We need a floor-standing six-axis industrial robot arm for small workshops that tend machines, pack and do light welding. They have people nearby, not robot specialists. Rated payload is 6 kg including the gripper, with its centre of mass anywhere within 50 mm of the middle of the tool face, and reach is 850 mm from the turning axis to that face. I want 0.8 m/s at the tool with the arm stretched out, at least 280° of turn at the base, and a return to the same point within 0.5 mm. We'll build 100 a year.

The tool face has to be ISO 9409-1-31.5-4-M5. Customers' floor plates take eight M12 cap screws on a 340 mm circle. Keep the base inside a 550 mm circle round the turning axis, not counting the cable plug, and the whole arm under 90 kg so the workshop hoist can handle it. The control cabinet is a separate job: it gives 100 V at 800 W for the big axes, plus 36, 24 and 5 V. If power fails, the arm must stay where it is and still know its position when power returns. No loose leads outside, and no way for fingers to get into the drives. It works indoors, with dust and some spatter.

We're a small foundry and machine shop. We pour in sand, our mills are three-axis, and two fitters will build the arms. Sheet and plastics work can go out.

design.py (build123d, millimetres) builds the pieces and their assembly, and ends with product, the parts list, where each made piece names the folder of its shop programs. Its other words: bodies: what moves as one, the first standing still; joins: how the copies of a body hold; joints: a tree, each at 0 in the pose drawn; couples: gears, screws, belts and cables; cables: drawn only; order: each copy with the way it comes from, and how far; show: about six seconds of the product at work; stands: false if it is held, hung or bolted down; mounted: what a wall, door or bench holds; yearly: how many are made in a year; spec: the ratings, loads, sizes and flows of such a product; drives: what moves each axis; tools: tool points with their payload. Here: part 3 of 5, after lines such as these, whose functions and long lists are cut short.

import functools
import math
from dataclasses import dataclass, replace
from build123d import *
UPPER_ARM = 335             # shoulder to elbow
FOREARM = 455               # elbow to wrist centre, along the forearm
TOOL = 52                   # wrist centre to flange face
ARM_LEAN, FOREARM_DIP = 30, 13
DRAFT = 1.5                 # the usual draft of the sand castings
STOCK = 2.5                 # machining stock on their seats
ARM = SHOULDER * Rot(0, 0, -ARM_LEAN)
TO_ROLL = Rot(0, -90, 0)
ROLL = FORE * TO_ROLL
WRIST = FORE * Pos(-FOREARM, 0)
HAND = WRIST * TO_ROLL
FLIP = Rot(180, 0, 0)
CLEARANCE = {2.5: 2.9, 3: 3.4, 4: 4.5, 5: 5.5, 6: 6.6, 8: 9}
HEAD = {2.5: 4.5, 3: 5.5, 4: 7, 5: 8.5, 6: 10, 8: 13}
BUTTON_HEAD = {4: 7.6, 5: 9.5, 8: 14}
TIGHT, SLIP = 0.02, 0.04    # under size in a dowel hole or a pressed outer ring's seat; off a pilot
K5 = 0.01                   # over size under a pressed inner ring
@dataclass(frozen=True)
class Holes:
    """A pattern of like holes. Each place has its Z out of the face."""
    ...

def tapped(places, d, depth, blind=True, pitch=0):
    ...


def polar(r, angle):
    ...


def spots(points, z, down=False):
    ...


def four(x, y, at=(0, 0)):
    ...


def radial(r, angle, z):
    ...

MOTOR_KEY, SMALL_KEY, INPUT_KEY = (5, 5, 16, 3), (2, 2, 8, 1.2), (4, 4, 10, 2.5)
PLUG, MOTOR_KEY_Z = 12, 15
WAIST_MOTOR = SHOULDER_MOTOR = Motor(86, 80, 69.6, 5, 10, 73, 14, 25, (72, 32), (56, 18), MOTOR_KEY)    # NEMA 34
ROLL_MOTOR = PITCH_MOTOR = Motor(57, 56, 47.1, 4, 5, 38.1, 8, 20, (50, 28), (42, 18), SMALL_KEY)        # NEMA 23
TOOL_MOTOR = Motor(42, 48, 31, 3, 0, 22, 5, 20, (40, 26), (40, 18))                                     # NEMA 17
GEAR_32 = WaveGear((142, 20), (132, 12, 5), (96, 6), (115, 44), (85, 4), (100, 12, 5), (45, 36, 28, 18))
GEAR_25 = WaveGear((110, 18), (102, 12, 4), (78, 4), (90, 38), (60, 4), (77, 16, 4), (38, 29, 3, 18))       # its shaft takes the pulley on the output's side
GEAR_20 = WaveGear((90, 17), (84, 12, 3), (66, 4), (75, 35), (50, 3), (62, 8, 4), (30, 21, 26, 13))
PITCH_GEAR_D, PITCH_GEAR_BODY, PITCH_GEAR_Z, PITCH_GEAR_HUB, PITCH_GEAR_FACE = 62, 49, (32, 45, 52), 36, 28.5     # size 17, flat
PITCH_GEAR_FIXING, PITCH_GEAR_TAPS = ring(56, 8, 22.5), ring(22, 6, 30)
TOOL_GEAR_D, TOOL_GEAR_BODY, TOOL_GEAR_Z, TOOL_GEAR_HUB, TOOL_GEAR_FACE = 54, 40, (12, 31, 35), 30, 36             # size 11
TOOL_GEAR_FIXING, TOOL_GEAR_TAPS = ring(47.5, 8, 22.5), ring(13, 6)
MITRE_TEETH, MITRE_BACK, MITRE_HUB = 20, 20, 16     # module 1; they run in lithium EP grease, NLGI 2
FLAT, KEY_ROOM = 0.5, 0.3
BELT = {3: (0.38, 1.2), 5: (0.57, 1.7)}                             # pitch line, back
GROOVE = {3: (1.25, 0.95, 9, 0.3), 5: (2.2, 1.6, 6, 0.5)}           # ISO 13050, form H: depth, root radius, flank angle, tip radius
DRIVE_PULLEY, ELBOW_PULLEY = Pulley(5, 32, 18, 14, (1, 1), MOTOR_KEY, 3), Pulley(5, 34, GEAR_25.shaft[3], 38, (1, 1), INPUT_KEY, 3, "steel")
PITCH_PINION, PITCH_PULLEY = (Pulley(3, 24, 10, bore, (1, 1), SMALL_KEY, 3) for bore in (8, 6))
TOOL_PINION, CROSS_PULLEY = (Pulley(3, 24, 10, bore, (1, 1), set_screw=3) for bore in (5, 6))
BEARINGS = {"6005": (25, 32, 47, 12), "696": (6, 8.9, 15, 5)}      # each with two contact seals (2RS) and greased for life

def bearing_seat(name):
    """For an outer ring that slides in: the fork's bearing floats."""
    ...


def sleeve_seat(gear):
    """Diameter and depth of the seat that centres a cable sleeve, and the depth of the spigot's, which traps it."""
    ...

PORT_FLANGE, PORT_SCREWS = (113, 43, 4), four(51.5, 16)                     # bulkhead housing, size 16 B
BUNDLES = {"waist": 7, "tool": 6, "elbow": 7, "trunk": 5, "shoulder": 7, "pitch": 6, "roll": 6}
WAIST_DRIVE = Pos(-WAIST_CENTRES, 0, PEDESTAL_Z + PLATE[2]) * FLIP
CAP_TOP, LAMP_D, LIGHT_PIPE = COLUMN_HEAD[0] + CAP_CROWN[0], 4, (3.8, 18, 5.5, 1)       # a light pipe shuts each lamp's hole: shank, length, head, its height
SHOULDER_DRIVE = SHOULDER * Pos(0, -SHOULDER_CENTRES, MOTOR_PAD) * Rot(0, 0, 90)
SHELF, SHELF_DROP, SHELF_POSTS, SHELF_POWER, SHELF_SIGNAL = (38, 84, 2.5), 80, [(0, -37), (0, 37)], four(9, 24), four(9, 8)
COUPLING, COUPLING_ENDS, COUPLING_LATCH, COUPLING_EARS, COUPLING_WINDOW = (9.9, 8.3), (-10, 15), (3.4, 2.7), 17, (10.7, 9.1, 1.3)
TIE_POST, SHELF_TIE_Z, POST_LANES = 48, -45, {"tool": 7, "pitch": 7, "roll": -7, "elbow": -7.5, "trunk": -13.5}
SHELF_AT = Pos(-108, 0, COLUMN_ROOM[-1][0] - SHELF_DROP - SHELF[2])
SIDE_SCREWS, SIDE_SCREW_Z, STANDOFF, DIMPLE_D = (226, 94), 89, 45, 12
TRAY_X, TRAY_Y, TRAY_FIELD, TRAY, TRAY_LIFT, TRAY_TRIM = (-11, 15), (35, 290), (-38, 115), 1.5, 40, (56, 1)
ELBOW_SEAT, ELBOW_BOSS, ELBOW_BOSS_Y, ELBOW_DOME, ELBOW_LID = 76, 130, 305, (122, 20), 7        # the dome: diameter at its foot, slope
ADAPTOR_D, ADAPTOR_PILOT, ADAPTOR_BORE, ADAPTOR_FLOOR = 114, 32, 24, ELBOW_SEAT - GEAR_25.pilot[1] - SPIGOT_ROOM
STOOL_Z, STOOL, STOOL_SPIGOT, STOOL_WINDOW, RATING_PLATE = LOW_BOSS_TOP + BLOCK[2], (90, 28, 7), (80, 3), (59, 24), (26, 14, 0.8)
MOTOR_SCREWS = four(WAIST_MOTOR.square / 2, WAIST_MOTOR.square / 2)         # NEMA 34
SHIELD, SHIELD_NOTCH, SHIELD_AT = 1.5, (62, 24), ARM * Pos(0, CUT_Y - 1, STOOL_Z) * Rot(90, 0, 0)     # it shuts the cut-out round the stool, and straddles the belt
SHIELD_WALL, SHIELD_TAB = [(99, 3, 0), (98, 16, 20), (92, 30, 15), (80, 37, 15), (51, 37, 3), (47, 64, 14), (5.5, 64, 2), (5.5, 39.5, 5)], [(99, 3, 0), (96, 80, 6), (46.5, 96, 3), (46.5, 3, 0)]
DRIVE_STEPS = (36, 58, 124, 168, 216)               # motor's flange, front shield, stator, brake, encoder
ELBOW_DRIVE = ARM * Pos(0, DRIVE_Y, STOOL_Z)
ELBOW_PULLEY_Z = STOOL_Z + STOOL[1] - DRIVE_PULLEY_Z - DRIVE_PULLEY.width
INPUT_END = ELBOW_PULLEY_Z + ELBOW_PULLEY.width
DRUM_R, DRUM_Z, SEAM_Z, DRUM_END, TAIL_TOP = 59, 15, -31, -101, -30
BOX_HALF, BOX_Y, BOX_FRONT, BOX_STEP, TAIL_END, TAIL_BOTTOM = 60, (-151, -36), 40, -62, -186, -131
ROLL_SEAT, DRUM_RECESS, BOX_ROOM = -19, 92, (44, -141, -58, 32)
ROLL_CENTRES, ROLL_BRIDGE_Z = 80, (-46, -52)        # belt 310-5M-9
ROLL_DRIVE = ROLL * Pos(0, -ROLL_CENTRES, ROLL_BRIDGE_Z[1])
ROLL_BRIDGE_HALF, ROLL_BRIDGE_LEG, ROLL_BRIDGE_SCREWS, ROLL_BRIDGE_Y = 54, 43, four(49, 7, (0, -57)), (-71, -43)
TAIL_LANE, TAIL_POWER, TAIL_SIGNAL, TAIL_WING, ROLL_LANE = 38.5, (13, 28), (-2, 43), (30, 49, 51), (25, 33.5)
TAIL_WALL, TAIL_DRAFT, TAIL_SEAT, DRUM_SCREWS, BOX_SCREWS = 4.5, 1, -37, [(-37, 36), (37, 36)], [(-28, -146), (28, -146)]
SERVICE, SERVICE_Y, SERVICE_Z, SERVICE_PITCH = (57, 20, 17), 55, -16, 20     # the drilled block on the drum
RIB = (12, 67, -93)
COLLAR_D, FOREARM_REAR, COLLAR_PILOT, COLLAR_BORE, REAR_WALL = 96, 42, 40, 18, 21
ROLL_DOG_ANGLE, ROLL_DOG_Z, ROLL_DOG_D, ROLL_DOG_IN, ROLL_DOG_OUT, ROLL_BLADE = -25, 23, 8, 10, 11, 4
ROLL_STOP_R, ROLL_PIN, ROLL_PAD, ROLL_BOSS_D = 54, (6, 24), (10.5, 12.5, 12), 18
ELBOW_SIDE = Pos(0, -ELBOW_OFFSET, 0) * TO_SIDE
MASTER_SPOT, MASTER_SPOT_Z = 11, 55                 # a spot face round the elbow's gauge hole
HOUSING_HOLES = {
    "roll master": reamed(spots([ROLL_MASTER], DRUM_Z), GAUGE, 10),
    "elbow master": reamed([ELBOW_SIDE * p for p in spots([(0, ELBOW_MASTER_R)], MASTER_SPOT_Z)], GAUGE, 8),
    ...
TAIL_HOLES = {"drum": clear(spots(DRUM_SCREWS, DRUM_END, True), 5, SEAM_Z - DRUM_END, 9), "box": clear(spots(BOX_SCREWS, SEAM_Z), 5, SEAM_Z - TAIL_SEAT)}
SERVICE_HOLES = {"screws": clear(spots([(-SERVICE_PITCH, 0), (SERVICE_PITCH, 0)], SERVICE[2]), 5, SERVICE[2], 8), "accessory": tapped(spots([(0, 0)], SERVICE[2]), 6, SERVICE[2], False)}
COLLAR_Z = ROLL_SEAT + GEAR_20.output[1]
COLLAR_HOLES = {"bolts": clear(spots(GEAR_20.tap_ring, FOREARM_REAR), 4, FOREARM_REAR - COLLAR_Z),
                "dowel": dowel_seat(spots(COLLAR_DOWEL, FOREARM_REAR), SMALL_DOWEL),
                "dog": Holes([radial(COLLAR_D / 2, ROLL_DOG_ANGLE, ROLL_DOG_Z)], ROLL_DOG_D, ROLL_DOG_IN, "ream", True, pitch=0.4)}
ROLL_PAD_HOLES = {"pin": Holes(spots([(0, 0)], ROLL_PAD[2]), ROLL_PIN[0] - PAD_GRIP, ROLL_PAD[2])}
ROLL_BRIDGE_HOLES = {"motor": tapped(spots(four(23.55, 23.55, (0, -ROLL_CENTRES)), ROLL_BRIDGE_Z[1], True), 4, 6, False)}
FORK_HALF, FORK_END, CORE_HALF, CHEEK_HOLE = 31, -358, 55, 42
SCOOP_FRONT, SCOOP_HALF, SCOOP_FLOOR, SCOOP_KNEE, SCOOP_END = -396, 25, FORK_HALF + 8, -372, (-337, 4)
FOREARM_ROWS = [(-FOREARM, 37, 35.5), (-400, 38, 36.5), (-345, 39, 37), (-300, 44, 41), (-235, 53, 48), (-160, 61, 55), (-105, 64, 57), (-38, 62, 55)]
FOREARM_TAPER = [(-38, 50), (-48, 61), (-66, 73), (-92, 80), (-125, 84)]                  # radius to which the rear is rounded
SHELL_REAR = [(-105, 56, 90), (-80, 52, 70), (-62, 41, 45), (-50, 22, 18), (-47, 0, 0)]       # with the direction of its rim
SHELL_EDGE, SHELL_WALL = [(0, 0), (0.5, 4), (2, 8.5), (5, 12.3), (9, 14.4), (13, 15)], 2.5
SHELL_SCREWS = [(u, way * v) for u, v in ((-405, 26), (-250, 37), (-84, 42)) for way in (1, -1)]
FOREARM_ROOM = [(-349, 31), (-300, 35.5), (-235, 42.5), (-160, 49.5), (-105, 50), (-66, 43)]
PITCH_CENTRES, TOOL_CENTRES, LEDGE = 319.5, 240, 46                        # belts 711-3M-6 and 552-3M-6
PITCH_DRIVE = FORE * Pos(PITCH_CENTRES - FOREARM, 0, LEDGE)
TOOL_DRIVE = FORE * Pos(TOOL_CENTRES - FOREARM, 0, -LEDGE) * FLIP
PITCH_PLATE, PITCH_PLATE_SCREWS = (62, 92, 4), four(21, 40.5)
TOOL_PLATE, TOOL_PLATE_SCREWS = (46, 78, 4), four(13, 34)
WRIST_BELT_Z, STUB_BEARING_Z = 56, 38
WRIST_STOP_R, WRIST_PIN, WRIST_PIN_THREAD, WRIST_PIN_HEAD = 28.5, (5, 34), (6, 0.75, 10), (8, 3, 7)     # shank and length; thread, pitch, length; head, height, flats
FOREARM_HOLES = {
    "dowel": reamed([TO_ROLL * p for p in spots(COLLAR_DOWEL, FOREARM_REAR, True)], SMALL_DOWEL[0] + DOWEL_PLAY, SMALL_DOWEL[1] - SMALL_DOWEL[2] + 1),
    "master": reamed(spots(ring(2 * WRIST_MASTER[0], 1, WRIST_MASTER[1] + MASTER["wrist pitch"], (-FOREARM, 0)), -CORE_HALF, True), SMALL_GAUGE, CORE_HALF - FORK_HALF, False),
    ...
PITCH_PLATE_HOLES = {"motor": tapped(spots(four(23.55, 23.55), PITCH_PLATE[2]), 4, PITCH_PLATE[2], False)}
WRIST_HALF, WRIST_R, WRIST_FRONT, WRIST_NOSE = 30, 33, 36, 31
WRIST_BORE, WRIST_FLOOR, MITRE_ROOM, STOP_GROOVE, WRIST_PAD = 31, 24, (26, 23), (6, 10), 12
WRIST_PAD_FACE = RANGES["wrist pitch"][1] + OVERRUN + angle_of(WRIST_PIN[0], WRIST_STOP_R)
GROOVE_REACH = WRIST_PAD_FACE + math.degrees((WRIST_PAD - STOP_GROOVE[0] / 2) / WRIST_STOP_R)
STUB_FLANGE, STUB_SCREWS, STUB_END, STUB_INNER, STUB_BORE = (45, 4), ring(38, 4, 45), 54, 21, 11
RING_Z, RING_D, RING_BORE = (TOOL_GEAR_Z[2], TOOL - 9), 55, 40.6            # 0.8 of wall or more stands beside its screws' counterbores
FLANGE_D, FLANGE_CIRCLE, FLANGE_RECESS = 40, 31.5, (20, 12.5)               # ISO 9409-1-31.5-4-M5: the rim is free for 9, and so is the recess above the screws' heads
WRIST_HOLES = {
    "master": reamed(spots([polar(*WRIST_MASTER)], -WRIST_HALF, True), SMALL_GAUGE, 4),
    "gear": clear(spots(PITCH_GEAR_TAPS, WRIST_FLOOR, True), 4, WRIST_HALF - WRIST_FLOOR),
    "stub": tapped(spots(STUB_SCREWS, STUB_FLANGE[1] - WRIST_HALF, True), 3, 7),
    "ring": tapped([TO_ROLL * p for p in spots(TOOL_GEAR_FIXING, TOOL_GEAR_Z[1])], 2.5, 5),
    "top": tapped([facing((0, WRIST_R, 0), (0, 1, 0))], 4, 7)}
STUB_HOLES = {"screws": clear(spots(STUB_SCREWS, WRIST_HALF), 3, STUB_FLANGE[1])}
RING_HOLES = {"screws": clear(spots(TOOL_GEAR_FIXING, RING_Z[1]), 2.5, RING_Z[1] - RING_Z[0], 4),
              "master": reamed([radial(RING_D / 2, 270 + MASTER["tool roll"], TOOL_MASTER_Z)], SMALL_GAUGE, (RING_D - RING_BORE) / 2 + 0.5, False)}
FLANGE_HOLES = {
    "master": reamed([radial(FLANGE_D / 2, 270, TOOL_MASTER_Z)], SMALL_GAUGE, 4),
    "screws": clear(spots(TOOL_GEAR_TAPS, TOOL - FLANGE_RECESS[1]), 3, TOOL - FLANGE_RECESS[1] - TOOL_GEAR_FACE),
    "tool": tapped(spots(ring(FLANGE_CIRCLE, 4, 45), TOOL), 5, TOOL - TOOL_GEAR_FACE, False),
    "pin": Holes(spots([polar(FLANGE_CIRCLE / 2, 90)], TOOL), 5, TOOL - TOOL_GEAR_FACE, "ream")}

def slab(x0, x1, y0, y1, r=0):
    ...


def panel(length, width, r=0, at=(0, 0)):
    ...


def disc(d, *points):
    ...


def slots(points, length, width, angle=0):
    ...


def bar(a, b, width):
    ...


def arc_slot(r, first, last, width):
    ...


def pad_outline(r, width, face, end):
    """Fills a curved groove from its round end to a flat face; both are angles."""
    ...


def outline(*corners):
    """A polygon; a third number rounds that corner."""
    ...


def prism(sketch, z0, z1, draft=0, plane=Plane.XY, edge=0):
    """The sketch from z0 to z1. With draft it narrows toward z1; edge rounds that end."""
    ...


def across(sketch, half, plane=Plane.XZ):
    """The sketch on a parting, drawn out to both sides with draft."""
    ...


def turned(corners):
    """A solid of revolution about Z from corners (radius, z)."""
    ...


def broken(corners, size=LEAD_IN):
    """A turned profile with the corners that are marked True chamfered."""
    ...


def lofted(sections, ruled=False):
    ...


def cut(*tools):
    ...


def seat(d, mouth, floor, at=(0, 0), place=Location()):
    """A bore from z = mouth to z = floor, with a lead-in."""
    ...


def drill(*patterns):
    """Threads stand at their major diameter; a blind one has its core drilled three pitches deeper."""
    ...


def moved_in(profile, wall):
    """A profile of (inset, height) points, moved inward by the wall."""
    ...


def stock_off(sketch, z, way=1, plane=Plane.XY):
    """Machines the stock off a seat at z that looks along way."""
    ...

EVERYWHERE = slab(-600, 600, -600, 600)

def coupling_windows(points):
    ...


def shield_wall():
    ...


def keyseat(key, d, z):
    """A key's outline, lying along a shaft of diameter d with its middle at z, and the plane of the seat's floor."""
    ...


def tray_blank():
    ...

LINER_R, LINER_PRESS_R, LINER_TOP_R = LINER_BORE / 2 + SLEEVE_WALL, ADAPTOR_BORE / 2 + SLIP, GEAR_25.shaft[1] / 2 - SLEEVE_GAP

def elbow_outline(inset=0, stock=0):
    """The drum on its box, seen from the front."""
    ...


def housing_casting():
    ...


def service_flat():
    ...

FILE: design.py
def make_elbow_housing():
    with BuildPart() as p:
        add(housing_casting())
        stock_off(EVERYWHERE, SEAM_Z, -1)
        stock_off(slab(-80, 80, BOX_STEP + 0.5, 80), DRUM_Z)
        stock_off(EVERYWHERE, BOX_HALF, plane=Plane.YZ)
        stock_off(service_flat(), -SERVICE_Y, -1, Plane.XZ)
        cut(prism(disc(DRUM_RECESS), ROLL_SEAT, DRUM_Z), HOUSING_HOLES["plug"].places[0] * prism(disc(12), 0, 5))
        cut(HOUSING_HOLES["elbow master"].places[0] * prism(disc(MASTER_SPOT), 0, BOX_HALF - MASTER_SPOT_Z))
        seat(GEAR_20.pilot[0], ROLL_SEAT, SEAM_Z)
        seat(ADAPTOR_PILOT, BOX_HALF, BOX_ROOM[0] - 5, place=ELBOW_SIDE)
        drill(*HOUSING_HOLES.values())
    return p.part


def tail_body(wall, front):
    """The tail's outer form, or with its wall the room in it. It narrows from the seam backward."""
    taper, top = (front - TAIL_END) * math.tan(math.radians(TAIL_DRAFT)), TAIL_TOP - wall
    half, end = BOX_HALF - wall, TAIL_END + wall
    side = outline((front, BOX_Y[0] + wall), (front, top), (end + 6, top - taper, 15 - wall), (end, TAIL_BOTTOM + wall, 8 - wall))
    plan = outline((-half, front), (half, front), (half - taper, TAIL_END - 1), (taper - half, TAIL_END - 1))
    with BuildPart() as box:
        add(prism(side, -BOX_HALF, BOX_HALF, plane=Plane.ZY))
        add(prism(plan, 0, -BOX_Y[0] + 1, plane=Plane.XZ), mode=Mode.INTERSECT)
        fillet([e for e in box.edges() if abs(e.center().X) > half - taper - 0.1 and e.center().Z < front - 1], 7.5 - wall)
    with BuildPart() as p:
        add(prism(elbow_outline(wall), front, DRUM_END + wall, TAIL_DRAFT, edge=7 - wall))
        cut(prism(slab(-100, 100, -200, top - 14), front + 1, DRUM_END - 1))
        add(box.part)
        for x, y in BOX_SCREWS:             # channels to the lower screws
            cut(prism(slab(x - 9 - wall, x + 9 + wall, y - 40, y + 9 + wall, 8.9 + wall), TAIL_END - 1, front + 1 if wall else TAIL_SEAT, DRAFT))
    return p.part


def tail_room():
    front = SEAM_Z + STOCK
    return tail_body(TAIL_WALL, front) - prism(disc(16, *DRUM_SCREWS), DRUM_END, front + 1, DRAFT)


@functools.cache
def tail_casting():
    front = SEAM_Z + STOCK
    with BuildPart() as p:
        add(tail_body(0, front))
        add(prism(slab(-RIB[0] / 2 - 1, RIB[0] / 2 + 1, DRUM_R - 3.5, RIB[1] + 0.5, 2), front, RIB[2], TAIL_DRAFT))
        cut(tail_room())
    return p.part


def make_tail_cover():
    with BuildPart() as p:
        add(tail_casting())
        stock_off(EVERYWHERE, SEAM_Z)
        drill(*TAIL_HOLES.values())
    return p.part


def service_window():
    return slab(-23, 23, 3.5, SERVICE[2] - 3.5, 3.5)


def make_service_block():
    """Takes a wire feeder or valve bracket: a tapped hole, and a recess for its tongue."""
    with BuildPart() as p:
        Box(*SERVICE, align=(Align.CENTER, Align.CENTER, Align.MIN))
        cut(prism(service_window(), SERVICE[1] / 2 - 4, SERVICE[1], plane=Plane.XZ))
        drill(*SERVICE_HOLES.values())
    return p.part


def roll_bridge_outline():
    (low, high), half, bottom = ROLL_BRIDGE_Y, ROLL_BRIDGE_HALF, -ROLL_CENTRES - 29
    inner, outer, end = -TAIL_WING[0], -TAIL_WING[1], -ROLL_CENTRES - TAIL_WING[2]
    return outline((-half, high, 4), (-half, low, 4), (outer, low - 10, 7), (outer, end, 4), (inner, end, 4), (inner, bottom, 7), (29, bottom, 5), (29, low, 7), (half, low, 4), (half, high, 4))


def roll_bridge_slots():
    return slots(ROLL_BRIDGE_SCREWS, 3, 5.2, 90)


def roll_bridge_wing():
    """Thinned to the couplings' panel thickness."""
    return slab(-ROLL_BRIDGE_HALF - 6, 1.5 - TAIL_WING[0], -ROLL_CENTRES - TAIL_WING[2] - 6, ROLL_BRIDGE_Y[0] - 0.5, 3.5)


def roll_bridge_windows():
    return coupling_windows([(-TAIL_LANE, -ROLL_CENTRES - y) for y in TAIL_POWER + TAIL_SIGNAL])


def make_roll_motor_bridge():
    with BuildPart() as p:
        add(prism(roll_bridge_outline(), ROLL_BRIDGE_Z[1], SEAM_Z))
        cut(prism(slab(-ROLL_BRIDGE_LEG, ROLL_BRIDGE_LEG, -150, 0), ROLL_BRIDGE_Z[0], SEAM_Z), prism(roll_bridge_slots(), ROLL_BRIDGE_Z[1], SEAM_Z))
        cut(*[prism(sketch, ROLL_BRIDGE_Z[1], SEAM_Z) for sketch in (disc(ROLL_MOTOR.pilot + 0.1, (0, -ROLL_CENTRES)), *roll_bridge_windows())])
        cut(prism(roll_bridge_wing(), ROLL_BRIDGE_Z[1] + SHELF[2], SEAM_Z))
        drill(*ROLL_BRIDGE_HOLES.values())
    return p.part


COLLAR_SEAT = sleeve_seat(GEAR_20)
COLLAR_PROFILE = broken([(GEAR_20.spigot[0] / 2, COLLAR_Z, True), (COLLAR_D / 2, COLLAR_Z, True), (COLLAR_D / 2, FOREARM_REAR, True), (COLLAR_PILOT / 2 - SLIP / 2, FOREARM_REAR), (COLLAR_PILOT / 2 - SLIP / 2, FOREARM_REAR + 4, True),
                         (COLLAR_BORE / 2 + 4, FOREARM_REAR + 4), (COLLAR_BORE / 2, FOREARM_REAR), (COLLAR_BORE / 2, COLLAR_Z + COLLAR_SEAT[1]), (COLLAR_SEAT[0] / 2, COLLAR_Z + COLLAR_SEAT[1]),
                         (COLLAR_SEAT[0] / 2, COLLAR_Z + COLLAR_SEAT[2]), (GEAR_20.spigot[0] / 2, COLLAR_Z + COLLAR_SEAT[2])])


def make_roll_collar():
    with BuildPart() as p:
        add(turned(COLLAR_PROFILE))
        drill(*COLLAR_HOLES.values())
    return p.part


DOG_R = (ROLL_DOG_D + 0.03) / 2
DOG_PROFILE = broken([(0, -ROLL_DOG_IN), (DOG_R, -ROLL_DOG_IN, True), (DOG_R, ROLL_DOG_OUT, True), (0, ROLL_DOG_OUT)])


def make_roll_dog():
    with BuildPart() as p:
        add(turned(DOG_PROFILE))
        cut(prism(panel(20, 20) - panel(ROLL_BLADE, 30), 0, ROLL_DOG_OUT))
    return p.part


def roll_pad_blank():
    return panel(*ROLL_PAD[:2], 1)


def make_roll_pad():
    with BuildPart() as p:
        extrude(roll_pad_blank(), ROLL_PAD[2])
        drill(*ROLL_PAD_HOLES.values())
    return p.part


# ================================================================ forearm
def forearm_side(share):
    """The forearm seen from the side, between the crown (0) and the side face (1)."""
    rows = [(u, crown + (side - crown) * share) for u, crown, side in FOREARM_ROWS]
    with BuildSketch() as s:
        with BuildLine():
            for way in (1, -1):
                Spline(*[(u, way * v) for u, v in rows], tangents=((1, 0), (1, 0)))
            ThreePointArc(rows[0], (rows[0][0] - rows[0][1], 0), (rows[0][0], -rows[0][1]))
            Line(rows[-1], (rows[-1][0], -rows[-1][1]))
        make_face()
    return s.sketch


@functools.cache
def forearm_outside():
    """The casting with its stock, still solid. It is parted along the crown."""
    with BuildSketch() as taper:
        with BuildLine():
            Spline(*FOREARM_TAPER)
            Polyline(FOREARM_TAPER[-1], (-FOREARM - 50, FOREARM_TAPER[-1][1]), (-FOREARM - 50, 0), (FOREARM_TAPER[0][0], 0), FOREARM_TAPER[0])
        make_face()
    with BuildPart() as p:
        for way in (1, -1):
            add(lofted(Pos(0, 0, way * CORE_HALF * f) * forearm_side(0.65 * f + 0.35 * f ** 3) for f in (0, 0.35, 0.7, 1 + STOCK / CORE_HALF)))
        add(Rot(90, 0, 0) * Solid.revolve(taper.face(), 360, Axis.X), mode=Mode.INTERSECT)
        add(across(slab(-600, -FOREARM_REAR + STOCK + 1, -100, 100), 70, Plane.XY), mode=Mode.INTERSECT)
    return p.part


def fork_slot(stock=0):
    return slab(-600, FORK_END - stock, -FORK_HALF + stock, FORK_HALF - stock, FORK_HALF - stock - 0.5)


def forearm_room():
    rows = [(u, v, 8 if k in (0, len(FOREARM_ROOM) - 1) else 100) for k, (u, v) in enumerate(FOREARM_ROOM)]
    return outline(*[(u, -v, r) for u, v, r in rows], *rows[::-1])


def plate_bosses():
    """The side, and the bosses under each motor plate's screws."""
    return [(way, [(u + centres - FOREARM, v) for u, v in screws]) for way, centres, screws in ((1, PITCH_CENTRES, PITCH_PLATE_SCREWS), (-1, TOOL_CENTRES, TOOL_PLATE_SCREWS))]


def cheek_scoop():
    with BuildPart() as p:
        add(prism(slab(SCOOP_FRONT, SCOOP_END[0], -SCOOP_HALF, SCOOP_HALF, 9), CORE_HALF + STOCK + 1, 0, 2))
        cut(prism(outline((-FOREARM, -1), (SCOOP_END[0], -1), SCOOP_END, (SCOOP_KNEE, SCOOP_FLOOR, 35), (-FOREARM, SCOOP_FLOOR)), -CORE_HALF, CORE_HALF, plane=Plane.XZ))
        fillet(p.edges(Select.NEW), 3)
    return p.part


@functools.cache
def forearm_casting():
    """Without the fork's slot, which a core forms."""
    face, scoop = CORE_HALF + STOCK, cheek_scoop()
    with BuildPart() as room:
        for way in (1, -1):
            add(prism(forearm_room(), way * (face + 1), 0, DRAFT))
            add([prism(bar((u, v), (u, v * 1.3), 14), 0, way * (face + 2), DRAFT) for u, v in SHELL_SCREWS[2:]], mode=Mode.SUBTRACT)
        for way, points in plate_bosses():
            add([prism(bar((u, v), (u, v * 1.3), 13.5), 0, way * (LEDGE + STOCK), DRAFT) for u, v in points], mode=Mode.SUBTRACT)
    with BuildPart() as p:
        add(forearm_outside())
        cut(room.part, scoop, FLIP * scoop)
        for way in (1, -1):
            cut(prism(disc(CHEEK_HOLE, (-FOREARM, 0)), way * face, way * (FORK_HALF - 5), 2))
    return p.part


def plate_bays():
    return [(1, panel(PITCH_PLATE[0] + 7, PITCH_PLATE[1] + 2, 5.5, (PITCH_CENTRES - FOREARM, 0))), (-1, panel(TOOL_PLATE[0] + 7, TOOL_PLATE[1] + 2, 5.5, (TOOL_CENTRES - FOREARM, 0)))]


def rear_wall_face():
    """Cut from both sides, where the collar's screws bear."""
    return slab(-FOREARM_REAR - REAR_WALL - 13, -FOREARM_REAR - REAR_WALL, -39, 39, 6.2)

def make_forearm_core():
    wrist = (-FOREARM, 0)
    with BuildPart() as p:
        add(forearm_casting())
        cut(prism(fork_slot(), -80, 80, plane=Plane.XZ))
        for way in (1, -1):
            stock_off(EVERYWHERE, way * CORE_HALF, way)
        stock_off(EVERYWHERE, -FOREARM_REAR, plane=Plane.YZ)
        cut(*[prism(bay, way * LEDGE, way * CORE_HALF) for way, bay in plate_bays()])
        cut(prism(disc(PITCH_GEAR_D + 0.6, wrist), PITCH_GEAR_Z[1], CORE_HALF))
        seat(PITCH_GEAR_BODY, PITCH_GEAR_Z[1], 0, wrist)
        seat(bearing_seat("6005"), -CORE_HALF, 0, wrist)
        seat(COLLAR_PILOT, FOREARM_REAR, FOREARM_REAR + REAR_WALL + 6, place=TO_ROLL)
        cut(prism(rear_wall_face(), -CORE_HALF, CORE_HALF))
        drill(*FOREARM_HOLES.values())
    return p.part


def shell_outline(inset, stretch):
    """The rim of a forearm shell, drawn in by inset at the sides and by a further stretch at the rear."""
    rows = [(u, v - inset) for u, crown, v in FOREARM_ROWS[:-2]]
    rows += [(u - polar(inset + stretch, a)[0], v - polar(inset, a)[1]) for u, v, a in SHELL_REAR]
    with BuildSketch() as s:
        with BuildLine():
            for way in (1, -1):
                Spline(*[(u, way * v) for u, v in rows], tangents=((1, 0), (0, -way)))
            ThreePointArc(rows[0], (rows[0][0] - rows[0][1], 0), (rows[0][0], -rows[0][1]))
        make_face()
    return s.sketch


@functools.cache
def shell_body(wall=0):
    """The shell's outer form, or with its wall the form that it is drawn over. The screws sit in scallops."""
    with BuildPart() as p:
        add(lofted(Pos(0, 0, z) * shell_outline(d, 0.8 * d0 + 0.03 * wall * z0) for (d, z), (d0, z0) in zip(moved_in(SHELL_EDGE, wall), SHELL_EDGE)))
        add([prism(bar((u, v), (u, v * 2), DIMPLE_D + 2 + 2 * wall), 17, SHELL_WALL - wall - (0.1 if wall else 0), 8) for u, v in SHELL_SCREWS], mode=Mode.SUBTRACT)
        if not wall:
            fillet(p.edges(Select.NEW), SHELL_WALL - 0.3)
    return p.part


SHELL_HOLES = {"screws": Holes(spots(SHELL_SCREWS, SHELL_WALL), 5, SHELL_WALL)}


def make_forearm_shell():
    with BuildPart() as p:
        add(shell_body())
        cut(shell_body(SHELL_WALL))
        drill(*SHELL_HOLES.values())
    return p.part


def pitch_plate_blank():
    return panel(*PITCH_PLATE[:2], 5) - disc(PITCH_MOTOR.pilot + 0.3) - slots(PITCH_PLATE_SCREWS, 4, CLEARANCE[4])


def make_pitch_motor_plate():
    with BuildPart() as p:
        extrude(pitch_plate_blank(), PITCH_PLATE[2])
        drill(*PITCH_PLATE_HOLES.values())
    return p.part


def tool_plate_blank():
    return panel(*TOOL_PLATE[:2], 5) - disc(TOOL_MOTOR.pilot + 0.3) - slots(TOOL_PLATE_SCREWS, 4, CLEARANCE[4]) - disc(CLEARANCE[3], *four(15.5, 15.5))


def make_tool_motor_plate():
    with BuildPart() as p:
        extrude(tool_plate_blank(), TOOL_PLATE[2])
    return p.part


# ================================================================ wrist
def wrist_side():
    with BuildSketch() as s:
        Circle(WRIST_R)
        add(outline((0, WRIST_R), (-WRIST_FRONT, WRIST_R, 4), (-WRIST_FRONT, -WRIST_R, 4), (0, -WRIST_R)))
    return s.sketch


def wrist_groove():
    """The fork's stop pin runs in it, between two pads."""
    return arc_slot(WRIST_STOP_R, -GROOVE_REACH, GROOVE_REACH, STOP_GROOVE[0])


def wrist_pad_blank():
    return pad_outline(WRIST_STOP_R, STOP_GROOVE[0], WRIST_PAD_FACE, GROOVE_REACH)


def make_wrist_pad():
    with BuildPart() as p:
        extrude(wrist_pad_blank(), STOP_GROOVE[1])
    return p.part


PIN_R, PIN_THREAD_R, PIN_HEAD_R, PIN_RELIEF = WRIST_PIN[0] / 2, WRIST_PIN_THREAD[0] / 2, WRIST_PIN_HEAD[0] / 2, 1.6
PIN_PROFILE = broken([(0, -WRIST_PIN[1]), (PIN_R, -WRIST_PIN[1], True), (PIN_R, -WRIST_PIN_THREAD[2]), (PIN_THREAD_R, 0.5 - WRIST_PIN_THREAD[2]), (PIN_THREAD_R, -PIN_RELIEF), (PIN_R, -PIN_RELIEF), (PIN_R, 0),
                      (PIN_HEAD_R, 0), (PIN_HEAD_R, WRIST_PIN_HEAD[1], True), (0, WRIST_PIN_HEAD[1])], 0.4)


def make_wrist_stop_pin():
    with BuildPart() as p:
        add(turned(PIN_PROFILE))
        cut(prism(panel(20, 20) - panel(WRIST_PIN_HEAD[2], 30), 0, WRIST_PIN_HEAD[1]))
    return p.part


def make_wrist_body():
    with BuildPart() as p:
        extrude(wrist_side(), WRIST_HALF, both=True)
        chamfer([e for e in p.edges() if abs(e.center().Z) > WRIST_HALF - 0.1], 0.8)
        cut(TO_ROLL * turned([(WRIST_NOSE, WRIST_FRONT), (WRIST_NOSE + 20, WRIST_FRONT), (WRIST_NOSE + 20, WRIST_FRONT - 20)]))
        cut(prism(disc(STUB_FLANGE[0] + 0.4), -WRIST_HALF, STUB_FLANGE[1] - WRIST_HALF), prism(wrist_groove(), -WRIST_HALF, STOP_GROOVE[1] - WRIST_HALF))
        seat(WRIST_BORE, STUB_FLANGE[1] - WRIST_HALF, WRIST_FLOOR)
        seat(PITCH_GEAR_HUB, WRIST_HALF, PITCH_GEAR_FACE)
        cut(TO_ROLL * prism(disc(RING_D + 0.2), TOOL_GEAR_Z[1], WRIST_FRONT), TO_ROLL * prism(disc(MITRE_ROOM[0]), -MITRE_ROOM[1], WRIST_FRONT))
        seat(TOOL_GEAR_BODY, TOOL_GEAR_Z[1], TOOL_GEAR_Z[0] - 0.5, place=TO_ROLL)
        drill(*WRIST_HOLES.values())
    return p.part


CIRCLIP_Z = STUB_BEARING_Z + BEARINGS["6005"][3]
STUB_SEAT = WRIST_HALF - STUB_FLANGE[1]
CROSS_SEAT, STUB_R = (BEARINGS["696"][2] - TIGHT / 2) / 2, (BEARINGS["6005"][0] - TIGHT / 2) / 2      # g6: the fork's bearing slides off once its circlip is out
MITRE_SEAT = bearing_seat("696") / 2     # the outer ring behind the mitre gear slides into its seat while the inner ring is pressed onto the cross shaft
STUB_PROFILE = broken([(MITRE_SEAT, STUB_INNER, True), (WRIST_BORE / 2 - SLIP / 2, STUB_INNER, True), (WRIST_BORE / 2 - SLIP / 2, STUB_SEAT), (STUB_FLANGE[0] / 2, STUB_SEAT), (STUB_FLANGE[0] / 2, WRIST_HALF, True), (15, WRIST_HALF), (15, STUB_BEARING_Z),
                       (STUB_R, STUB_BEARING_Z), (STUB_R, CIRCLIP_Z), (11.95, CIRCLIP_Z), (11.95, CIRCLIP_Z + 1.3), (STUB_R, CIRCLIP_Z + 1.3), (STUB_R, STUB_END, True),         # groove for DIN 471 25
                       (CROSS_SEAT, STUB_END, True), (CROSS_SEAT, STUB_END - 5), (STUB_BORE / 2, STUB_END - 5), (STUB_BORE / 2, STUB_INNER + 5), (MITRE_SEAT, STUB_INNER + 5)])


def make_stub_axle():
    with BuildPart() as p:
        add(turned(STUB_PROFILE))
        drill(*STUB_HOLES.values())
    return p.part


CROSS_ENDS = (7.5, WRIST_BELT_Z + CROSS_PULLEY.width)
CROSS_D = 6 + K5 / 2
CROSS_PROFILE = broken([(0, CROSS_ENDS[0]), (CROSS_D / 2, CROSS_ENDS[0], True), (CROSS_D / 2, CROSS_ENDS[1], True), (0, CROSS_ENDS[1])], 0.4)
CROSS_FLATS = [(13.5, 19.5), (WRIST_BELT_Z + 2, WRIST_BELT_Z + 8)]


def make_cross_shaft():
    with BuildPart() as p:
        add(turned(CROSS_PROFILE))
        cut(*[prism(slab(3 - FLAT, 5, -5, 5), *span) for span in CROSS_FLATS])
    return p.part


RING_PROFILE = broken([(RING_BORE / 2, RING_Z[0]), (RING_D / 2, RING_Z[0], True), (RING_D / 2, RING_Z[1], True), (RING_BORE / 2, RING_Z[1])], 0.3)


def make_flange_ring():
    with BuildPart() as p:
        add(turned(RING_PROFILE))
        drill(*RING_HOLES.values())
    return p.part


FLANGE_PROFILE = broken([(0, TOOL_GEAR_FACE - 2), (3 - SLIP / 2, TOOL_GEAR_FACE - 2, True), (3 - SLIP / 2, TOOL_GEAR_FACE), (FLANGE_D / 2, TOOL_GEAR_FACE, True), (FLANGE_D / 2, TOOL, True), (FLANGE_RECESS[0] / 2, TOOL, True),
                         (FLANGE_RECESS[0] / 2, TOOL - FLANGE_RECESS[1]), (0, TOOL - FLANGE_RECESS[1])], 0.4)


def make_tool_flange():
    with BuildPart() as p:
        add(turned(FLANGE_PROFILE))
        drill(*FLANGE_HOLES.values())
    return p.part


# ================================================================ bought parts, to the outer sizes and fixings that they are sold with
def hexagon(flats):
    with BuildSketch() as s:
        RegularPolygon(flats / 2, 6, major_radius=False)
    return s.sketch


@functools.cache
def screw(standard, d, length):
    r, button, key = d / 2, BUTTON_HEAD.get(d, 0) / 2, {2.5: 2, 3: 2.5, 4: 3, 5: 4, 6: 5, 8: 6}[d]
    tip = [(0, -length), (0.78 * r, -length), (r, 0.12 * d - length)]
    head, top, key = {"ISO4762": ([(r, 0), (HEAD[d] / 2, 0), (HEAD[d] / 2, 0.9 * d), (0.45 * HEAD[d], d)], d, key),
                      "ISO7380": ([(r, 0), (button, 0), (button, 0.08 * d), (0.9 * button, 0.22 * d), (0.39 * d, 0.55 * d)], 0.55 * d, 0.6 * d),
                      "ISO10642": ([(r, -0.62 * d), (1.12 * d, 0)], 0, 0.6 * d),
                      "ISO4026": ([(r, 0)], 0, r)}[standard]
    with BuildPart() as p:
        add(turned([*tip, *head, (0, top)]))
        cut(prism(hexagon(key), top, top - 0.45 * d))
    return p.part


@functools.cache
def annulus(bore, d, length):
    """Washers, shims, spacers, buffers and bearing rings."""
    return turned([(bore / 2, 0), (d / 2, 0), (d / 2, length), (bore / 2, length)])


@functools.cache
def dowel(d, length):
    return turned(broken([(0, 0), (d / 2, 0, True), (d / 2, length, True), (0, length)], d / 10))


def inner_ring(name):
    bore, split, d, width = BEARINGS[name]
    return annulus(bore, split, width)


def outer_ring(name):
    bore, split, d, width = BEARINGS[name]
    return annulus(split + 0.1, d, width)


@functools.cache
def parallel_key(key):
    return prism(keyseat(key, 0, 0)[0], 0, key[1])


def key_at(key, d, z):
    """Where a key lies in a shaft of diameter d."""
    return Location(keyseat(key, d, z)[1]) * Pos(0, z)


def cut_keyseat(key, d, z):
    cut(key_at(key, d, z) * parallel_key(key))


@functools.cache
def standoff(length):
    with BuildPart() as p:
        extrude(hexagon(7), length)
        add(prism(disc(4), 0, -7))
        cut(prism(disc(4), length, length - 10))
    return p.part


def make_tie_post():
    with BuildPart() as p:
        extrude(hexagon(7), TIE_POST)
        cut(prism(disc(4), 0, 10), prism(disc(4), TIE_POST, TIE_POST - 10))
    return p.part


def make_circlip():
    with BuildPart() as p:
        extrude(disc(28.6, (-0.6, 0)) + disc(5, (13.9, 4), (13.9, -4)) - disc(23.9) - slab(0, 20, -1.2, 1.2) - disc(2, (14.1, 4), (14.1, -4)), 1.2)
    return p.part


SOCKET_BACK, EYE, EYE_TAIL = -30, 0.8, 14


def make_coupling():
    """Plug and socket, mated, with the latch, two ears that lie on the panel and two barbs under it."""
    (wide, thick), (latch, high), catch = COUPLING, COUPLING_LATCH, COUPLING_WINDOW[0] / 2 + 0.5
    barb = outline((-catch, 0), (-wide / 2, -5), (wide / 2, -5), (catch, 0))
    with BuildPart() as p:
        add([prism(panel(wide, thick, 0.5), *COUPLING_ENDS), prism(slab(-latch / 2, latch / 2, 0, thick / 2 + high), SHELF[2] + 3, COUPLING_ENDS[1])])
        add([prism(panel(COUPLING_EARS, 4), SHELF[2], SHELF[2] + 2), prism(barb, -2, 2, plane=Plane.XZ)])
    return p.part


def make_light_pipe():
    d, length, head, high = LIGHT_PIPE
    with BuildPart() as p:
        add(turned([(0, -length), (d / 2, -length), (d / 2, 0), (head / 2, 0), (head / 2, high, 0.8 * high), (0, high)]))
    return p.part


def make_socket():
    """Its housing, the insert's 72 pins with the earth blades at both ends, the lever's studs, and the cable clamp behind."""
    length, width, thick = PORT_FLANGE
    with BuildPart() as p:
        extrude(panel(length, width, 4) - disc(CLEARANCE[4], *PORT_SCREWS), thick)
        add([prism(panel(93, width, 4), thick, 22), prism(panel(86, 36, 3), 22, 29), prism(panel(78, 32, 2), 0, -18), prism(panel(78, 20, 2), -18, SOCKET_BACK)])
        add(prism(disc(7, (0, 16)), -52, 52, plane=Plane.YZ))
        cut(prism(panel(80, 30, 2), 29, 14))
        add([prism(disc(1.6, *[(5 * i - 27.5, 4 * j - 10) for i in range(12) for j in range(6)]), 14, 22), *[prism(panel(1.5, 8, 0, (x, 0)), 14, 26) for x in (-35, 35)]])
    return p.part


def make_earth_terminal():
    with BuildPart() as p:
        extrude(disc(8) + slab(0, 8, -2, 2) - disc(4.3), EYE)
        add(prism(disc(4, (0, 2.2)), 6, EYE_TAIL, plane=Plane.YZ))
    return p.part


TIE = (1.3, 4.8)


def tie(*corners):
    """A cable tie drawn tight through these corners, with its head in the middle of the first side."""
    inside = outline(*corners)
    with BuildSketch() as band:
        add(inside)
        offset(amount=TIE[0])
        with Locations(Pos((corners[0][0] + corners[1][0]) / 2, (corners[0][1] + corners[1][1]) / 2)):
            Rectangle(8, 8)
        add(inside, mode=Mode.SUBTRACT)
    return prism(band.sketch, 0, TIE[1])


def motor_tie(m, *bundle):
    """Round a motor's body and a bundle on its +x side."""
    a, b = m.size / 2, 0.43 * m.size
    return tie(*bundle, (-b, a), (-a, b), (-a, -b), (-b, -a), (b, -a), (a, -b))


def brake_tie(m, lane):
    """Round a motor's brake and a bundle on its +y side."""
    r = m.brake[0] / 2 / math.cos(math.radians(15))
    return tie((2.5, lane + 3.2), (-2.5, lane + 3.2), *[polar(r, angle) for angle in range(135, 406, 30)])


def post_tie(front, rear):
    """Round a post and the bundles before and behind it."""
    x0, x1 = POST_LANES[rear] - BUNDLES[rear] / 2, POST_LANES[front] + BUNDLES[front] / 2
    return tie((x0, 1.5), (x0, -1.5), (x0 + 3, -3.5), (x1 - 2, -3.5), (x1, -1.5), (x1, 1.5), (x1 - 2, 3.5), (x0 + 3, 3.5))


def make_arm_tie():
    """Round the post on the shoulder's boss and the elbow motor's bundle beside it."""
    x0, r = POST_LANES["elbow"] - BUNDLES["elbow"] / 2, 3.5 / math.cos(math.radians(30))
    return tie((x0, 1.5), (x0, -1.5), (x0 + 3, -3.5), *[polar(r, angle) for angle in (-60, 0, 60)], (x0 + 3, 3.5))


def make_elbow_tie():
    """Round the sleeve's tongue and the three bundles that lie in it."""
    r = LINER_R / math.cos(math.radians(15))
    return tie((2, -2), (2, 2), *[polar(r, angle) for angle in range(105, 256, 30)])


def make_edge_trim():
    """Lines the slot in the drive shield."""
    half, bottom, corner = SHIELD_WALL[-1]
    notch = lambda grow, top: outline((half + grow, top), (-half - grow, top), (-half - grow, bottom - grow, corner + grow), (half + grow, bottom - grow, corner + grow))
    with BuildPart() as p:
        add(prism(notch(1.2, bottom + 22) - notch(-1.7, bottom + 23), -1, SHIELD + 1))
        cut(prism(shield_wall(), 0, SHIELD))
    return p.part


def make_tray_trim():
    """Over the tray's end, where the bundles move."""
    with BuildPart() as p:
        add(prism(slab(TRAY_Y[1] - 6, TRAY_Y[1] + 1.5, -TRAY_TRIM[1], TRAY + TRAY_TRIM[1], 0.8), -TRAY_TRIM[0] / 2, TRAY_TRIM[0] / 2, plane=Plane.YZ))
        cut(prism(tray_blank(), 0, TRAY))
    return p.part


def toothed_rim(pulley):
    """Each groove has a round root, flanks that open outward and rounded tips."""
    (depth, root, flank, tip), step = GROOVE[pulley.pitch], 360 / pulley.teeth
    centre, along, aside = Vector(pulley.r - depth + root, 0), Vector(*polar(1, flank)), Vector(*polar(1, flank + 90))
    start = centre + aside * (root + tip)
    run = math.sqrt(start.dot(along) ** 2 + (pulley.r - tip) ** 2 - start.length ** 2) - start.dot(along)
    foot, shoulder, land = centre + aside * root, centre + aside * root + along * run, (start + along * run).normalized() * pulley.r
    with BuildLine() as tooth:
        ThreePointArc(foot, (pulley.r - depth, 0), (foot.X, -foot.Y))
        for way in (1, -1):
            Line((foot.X, way * foot.Y), (shoulder.X, way * shoulder.Y))
            TangentArc((shoulder.X, way * shoulder.Y), (land.X, way * land.Y), tangent=(along.X, way * along.Y))
        ThreePointArc(land, polar(pulley.r, step / 2), Vector(land.X, -land.Y).rotate(Axis.Z, step))
    with BuildSketch() as s:
        make_face([edge.rotate(Axis.Z, k * step) for k in range(pulley.teeth) for edge in tooth.edges()])
    return s.sketch


@functools.cache
def stock_pulley(pulley):
    wide, (low, high) = pulley.width, pulley.lips
    flange = disc(2 * (pulley.r + BELT[pulley.pitch][1] + 0.4 * pulley.pitch - 0.9))
    with BuildPart() as p:
        add([prism(toothed_rim(pulley), low, wide - high), *[prism(flange, z, z + lip) for z, lip in ((0, low), (wide - high, high)) if lip]])
        cut(prism(disc(pulley.bore), 0, wide))
        if pulley.key:
            cut(prism(slab(0, pulley.grip + KEY_ROOM, -pulley.key[0] / 2, pulley.key[0] / 2), 0, wide))
        if pulley.set_screw:
            drill(tapped([radial(pulley.r, 0, wide / 2)], pulley.set_screw, pulley.r - pulley.grip + 0.1, False))
    return p.part


def belt(pitch, width, *wheels):
    """The back of a toothed belt round (x, y, radius) wheels, anticlockwise. Its teeth are left out."""
    def loop(grow):
        rings = [(Vector(x, y), r + grow) for x, y, r in wheels]
        runs = []
        for (a, ra), (b, rb) in zip(rings, rings[1:] + rings[:1]):
            way = (b - a).normalized().rotate(Axis.Z, math.degrees(math.asin((ra - rb) / (b - a).length)))
            runs.append((a + Vector(way.Y, -way.X) * ra, b + Vector(way.Y, -way.X) * rb, way))
        with BuildSketch() as s:
            with BuildLine():
                for (start, end, way), following in zip(runs, runs[1:] + runs[:1]):
                    Line(start, end)
                    TangentArc(end, following[0], tangent=way)
            make_face()
        return s.sketch

    return prism(loop(BELT[pitch][1]) - loop(0), 0, width)


def cornered(side, corner):
    return outline(*[(x * a, y * b) for x, y, flip in ((1, 1, 0), (-1, 1, 1), (-1, -1, 0), (1, -1, 1)) for a, b in (((side / 2, side / 2 - corner), (side / 2 - corner, side / 2))[::-1 if flip else 1])])


def stator(m):
    core = 0.27 * m.size + 0.2
    with BuildPart() as p:
        add(prism(cornered(m.size, 0.07 * m.size), 0, -m.length))
        add(prism(disc(m.pilot), 0, 1.6))
        cut(prism(disc(2 * core), -12, 12 - m.length), prism(disc(m.shaft + 0.06), 2, -m.length))
        if m.ear:
            cut(*[prism(bar(at, (2 * at[0], 2 * at[1]), HEAD[m.screw] + 2.5), -m.ear, -m.length) for at in four(m.square / 2, m.square / 2)])
            cut(prism(disc(CLEARANCE[m.screw], *four(m.square / 2, m.square / 2)), 0, -m.ear))
        else:
            cut(prism(disc(m.screw, *four(m.square / 2, m.square / 2)), 0, -5))
    return p.part


def rotor(m):
    with BuildPart() as p:
        add([prism(disc(m.shaft), m.reach, m.plug.Z), prism(disc(0.54 * m.size), -12.1, 12.1 - m.length)])
        if m.key:
            cut_keyseat(m.key, m.shaft, MOTOR_KEY_Z)
        else:
            cut(prism(slab(m.shaft / 2 - FLAT, m.shaft, -m.shaft, m.shaft), 6, m.reach))
    return p.part


def brake(m):
    return prism(disc(m.brake[0]) - disc(m.shaft + 0.06), -m.length, -m.length - m.brake[1])


def encoder(m):
    top = -m.length - m.brake[1]
    with BuildPart() as p:
        add(prism(cornered(m.cap[0], 0.16 * m.cap[0]), top, top - m.cap[1]))
        with Locations(m.plug):
            Box(PLUG, PLUG, PLUG)
        cut(prism(disc(m.shaft + 0.06), top, m.plug.Z - 0.5))
    return p.part


def gear_housing(g):
    (d, thick), inner, race, pilot = g.flange, g.shaft[0] / 2 + 0.03, g.output[0] / 2 + 0.03, (g.pilot[0] - SLIP) / 2
    with BuildPart() as p:
        add(turned([(inner, -g.pilot[1]), (pilot, -g.pilot[1]), (pilot, 0), (d / 2, 0), (d / 2, thick), (race, thick), (race, thick - 4), (race + 2, thick - 4), (race + 2, 6), (inner, 6)]))
        cut(prism(disc(CLEARANCE[g.fixing[2]], *g.fixing_ring), 0, thick))
    return p.part


def gear_output(g):
    (d, face), thick, inner, spigot = g.output, g.flange[1], g.shaft[0] / 2 + 0.03, (g.spigot[0] - SLIP) / 2
    with BuildPart() as p:
        add(turned([(inner + 12, 6.05), (d / 2 + 2, 6.05), (d / 2 + 2, thick - 4.05), (d / 2, thick - 4.05), (d / 2, face), (spigot, face), (spigot, face + g.spigot[1]),
                    (inner, face + g.spigot[1]), (inner, thick), (inner + 12, thick)]))
        cut(prism(disc(g.taps[2], *g.tap_ring), face, face - 2.2 * g.taps[2]))
    return p.part


def gear_input(g):
    """Its hollow shaft has a keyseat and a shoulder for the pulley."""
    r, bore, top, thick, (end, wide) = g.shaft[0] / 2, g.shaft[1] / 2, g.output[1] + g.spigot[1] - 1, g.flange[1], g.shaft[2:]
    with BuildPart() as p:
        add(turned([(bore, -end), (r, -end), (r, wide - end), (r + 2, wide - end), (r + 2, wide - end + 3), (r, wide - end + 3), (r, 6.05), (r + 11.8, 6.05), (r + 11.8, thick - 0.05), (r, thick - 0.05), (r, top), (bore, top)]))
        cut_keyseat(INPUT_KEY, g.shaft[0], wide / 2 - end)
    return p.part


def make_elbow_gear_input():
    """Its keyseat and shoulder lie beyond the output."""
    g, low, top = GEAR_25, ELBOW_PULLEY_Z - ELBOW_SEAT, INPUT_END - ELBOW_SEAT
    r, bore, thick, end = g.shaft[0] / 2, g.shaft[1] / 2, g.flange[1], g.shaft[2]
    with BuildPart() as p:
        add(turned([(bore, -end), (r, -end), (r, 6.05), (r + 11.8, 6.05), (r + 11.8, thick - 0.05), (r, thick - 0.05), (r, low - 3), (r + 2, low - 3), (r + 2, low), (r, low), (r, top), (bore, top)]))
        cut_keyseat(INPUT_KEY, g.shaft[0], (low + top) / 2)
    return p.part


def make_pitch_gear_housing():
    front, seat_z, back = PITCH_GEAR_Z
    r, race = (PITCH_GEAR_BODY - SLIP) / 2, PITCH_GEAR_HUB / 2 + 0.03
    with BuildPart() as p:
        add(turned([(race, front), (r, front), (r, seat_z), (PITCH_GEAR_D / 2, seat_z), (PITCH_GEAR_D / 2, back), (3.03, back), (3.03, seat_z + 2), (race + 2, seat_z + 2), (race + 2, front + 3), (race, front + 3)]))
        cut(prism(disc(CLEARANCE[3], *PITCH_GEAR_FIXING), seat_z, back))
    return p.part


def make_pitch_gear_output():
    front, seat_z, back = PITCH_GEAR_Z
    r = (PITCH_GEAR_HUB - SLIP) / 2
    with BuildPart() as p:
        add(turned([(0, PITCH_GEAR_FACE), (r, PITCH_GEAR_FACE), (r, front + 3.05), (r + 2, front + 3.05), (r + 2, seat_z + 1.95), (16, seat_z + 1.95), (16, 40), (0, 40)]))
        cut(prism(disc(4, *PITCH_GEAR_TAPS), PITCH_GEAR_FACE, PITCH_GEAR_FACE + 9))
    return p.part


def make_pitch_gear_input():
    top = PITCH_GEAR_Z[1] + 1.95
    with BuildPart() as p:
        add(turned([(0, 40.05), (15.8, 40.05), (15.8, top), (3, top), (3, CROSS_ENDS[1]), (0, CROSS_ENDS[1])]))
        cut_keyseat(SMALL_KEY, PITCH_PULLEY.bore, WRIST_BELT_Z + PITCH_PULLEY.width / 2)
    return p.part


def make_tool_gear_housing():
    back, seat_z, front = TOOL_GEAR_Z
    r, race = (TOOL_GEAR_BODY - SLIP) / 2, TOOL_GEAR_HUB / 2 + 0.03
    with BuildPart() as p:
        add(turned([(2.53, back), (r, back), (r, seat_z), (TOOL_GEAR_D / 2, seat_z), (TOOL_GEAR_D / 2, front), (race, front), (race, seat_z), (race + 2, seat_z), (race + 2, back + 5), (2.53, back + 5)]))
        cut(prism(disc(CLEARANCE[2.5], *TOOL_GEAR_FIXING), seat_z, front))
    return p.part


def make_tool_gear_output():
    back, seat_z, front = TOOL_GEAR_Z
    r = TOOL_GEAR_HUB / 2
    with BuildPart() as p:
        add(turned([(0, 25), (13, 25), (13, back + 5.05), (r + 2, back + 5.05), (r + 2, seat_z - 0.05), (r, seat_z - 0.05), (r, TOOL_GEAR_FACE), (3, TOOL_GEAR_FACE), (3, TOOL_GEAR_FACE - 3), (0, TOOL_GEAR_FACE - 3)]))
        cut(prism(disc(3, *TOOL_GEAR_TAPS), TOOL_GEAR_FACE, TOOL_GEAR_FACE - 6.5))
    return p.part


def make_tool_gear_input():
    top = TOOL_GEAR_Z[0] + 5.05
    with BuildPart() as p:
        add(turned([(0, -MITRE_BACK), (2.5, -MITRE_BACK), (2.5, top), (12.8, top), (12.8, 24.95), (0, 24.95)]))
        cut(prism(slab(2.5 - FLAT, 5, -5, 5), -MITRE_BACK, -13))
    return p.part


MITRE_SCREW_Z = 16.5


def mitre_gear(bore):
    """Module 1, with the apex of its cones at the origin."""
    pitch_r, slope, small = MITRE_TEETH / 2, math.sqrt(0.5), 0.7
    flank = [(-1.6, 0.9), (-0.6, 0.84), (0, 0.71), (0.5, 0.54), (1, 0.3)]

    def tooth(size):
        side = [((pitch_r + h * slope) * size, t * size, (pitch_r - h * slope) * size) for h, t in flank]
        return Face(Wire.make_polygon(side + [(x, -y, z) for x, y, z in side[::-1]]))

    root = (pitch_r - 1.25 * slope, pitch_r + 1.25 * slope)
    with BuildPart() as p:
        add(turned([(bore / 2, root[1] * small), (root[0] * small, root[1] * small), root, (MITRE_HUB / 2, 12), (MITRE_HUB / 2, MITRE_BACK), (bore / 2, MITRE_BACK)]))
        add([Rot(0, 0, 360 * k / MITRE_TEETH) * lofted([tooth(small + 0.02), tooth(0.99)], True) for k in range(MITRE_TEETH)])
        drill(tapped([radial(MITRE_HUB / 2, 0, MITRE_SCREW_Z)], 3, MITRE_HUB / 2 - bore / 2 + 0.6, False))
    return p.part


# The elbow drive: the stool's foot is at z = 0, and the motor's shaft points to -z.
DRIVE_PLUG, MOTOR_FACE = (0, 48, 112), Pos(0, 0, STOOL[1]) * FLIP


def make_rating_plate():
    with BuildPart() as p:
        extrude(panel(*RATING_PLATE[:2], 1), RATING_PLATE[2])
    return p.part


def make_elbow_stator():
    face, (flange, z0, z1) = STOOL[1], DRIVE_STEPS[:3]
    with BuildPart() as p:
        add([prism(panel(86, 86, 7), face, flange), prism(disc(84), flange, z0 - 8), prism(panel(86, 86, 9), z0 - 8, z0), MOTOR_FACE * prism(disc(WAIST_MOTOR.pilot), 0, 1.6)])
        for a, b, corner in ((z0, z0 + 12, 8), (z0 + 12, z1 - 12, 13), (z1 - 12, z1, 8)):
            add(prism(cornered(86, corner), a, b))
        with Locations(DRIVE_PLUG):
            Box(16, 11, 20)
        cut(prism(disc(46.8), face + 12, z1 - 12), prism(disc(14.06), face - 2, z1), prism(disc(5, *MOTOR_SCREWS), face, flange))
    return p.part


def make_elbow_rotor():
    tip, low, high = STOOL[1] - WAIST_MOTOR.reach, STOOL[1] + 12.1, DRIVE_STEPS[2] - 12.1
    with BuildPart() as p:
        add(turned([(0, tip), (7, tip), (7, low), (23.2, low), (23.2, high), (7, high), (7, DRIVE_STEPS[3] + 10), (0, DRIVE_STEPS[3] + 10)]))
        cut_keyseat(MOTOR_KEY, DRIVE_PULLEY.bore, STOOL[1] - MOTOR_KEY_Z)
    return p.part


def make_elbow_brake():
    z0, z1 = DRIVE_STEPS[2:4]
    with BuildPart() as p:
        add(lofted([Pos(0, 0, z0) * panel(80, 80, 14), Pos(0, 0, z1) * panel(58, 62, 10)]))
        cut(prism(disc(14.06), z0, z1))
    return p.part


def make_elbow_encoder():
    z0, z1 = DRIVE_STEPS[3:]
    with BuildPart() as p:
        add(prism(panel(58, 62, 10), z0, z1, edge=5))
        cut(prism(disc(14.06), z0, z0 + 10.5))
    return p.part


# ================================================================ places of the drive trains
def up(z):
    return Pos(0, 0, z)


def spin(angle):
    return Rot(0, 0, angle)


WAIST_MOTOR_AT, SHOULDER_MOTOR_AT = WAIST_DRIVE, SHOULDER_DRIVE * spin(-90)
ROLL_MOTOR_AT, PITCH_MOTOR_AT, TOOL_MOTOR_AT = ROLL_DRIVE * spin(180), PITCH_DRIVE * spin(90), TOOL_DRIVE * spin(-90)
INPUT_Z, ROLL_INPUT_Z, WRIST_PULLEY_Z = -GEAR_32.shaft[2], -GEAR_20.shaft[2], WRIST_BELT_Z - LEDGE
ELBOW, FAR_SIDE, MITRE_AT = ARM * Pos(0, UPPER_ARM), WRIST * FLIP, HAND * FLIP * spin(180 / MITRE_TEETH)

ADAPTOR_AT, ELBOW_GEAR, ELBOW_MOTOR_AT = ELBOW * spin(ARM_LEAN + FOREARM_DIP), ELBOW * up(ELBOW_SEAT), ELBOW_DRIVE * MOTOR_FACE
RATING_PLATE_AT = ELBOW_DRIVE * Pos(-STOOL[0] / 2, 0, STOOL[1] - 1 - RATING_PLATE[1] / 2) * Location(Plane.YZ) * FLIP
POST_TIES_AT = [SHELF_AT * Pos(*post, SHELF_TIE_Z) for post in SHELF_POSTS]
SERVICE_AT = ROLL * Pos(0, SERVICE_Y, SERVICE_Z) * Rot(-90, 0, 0)
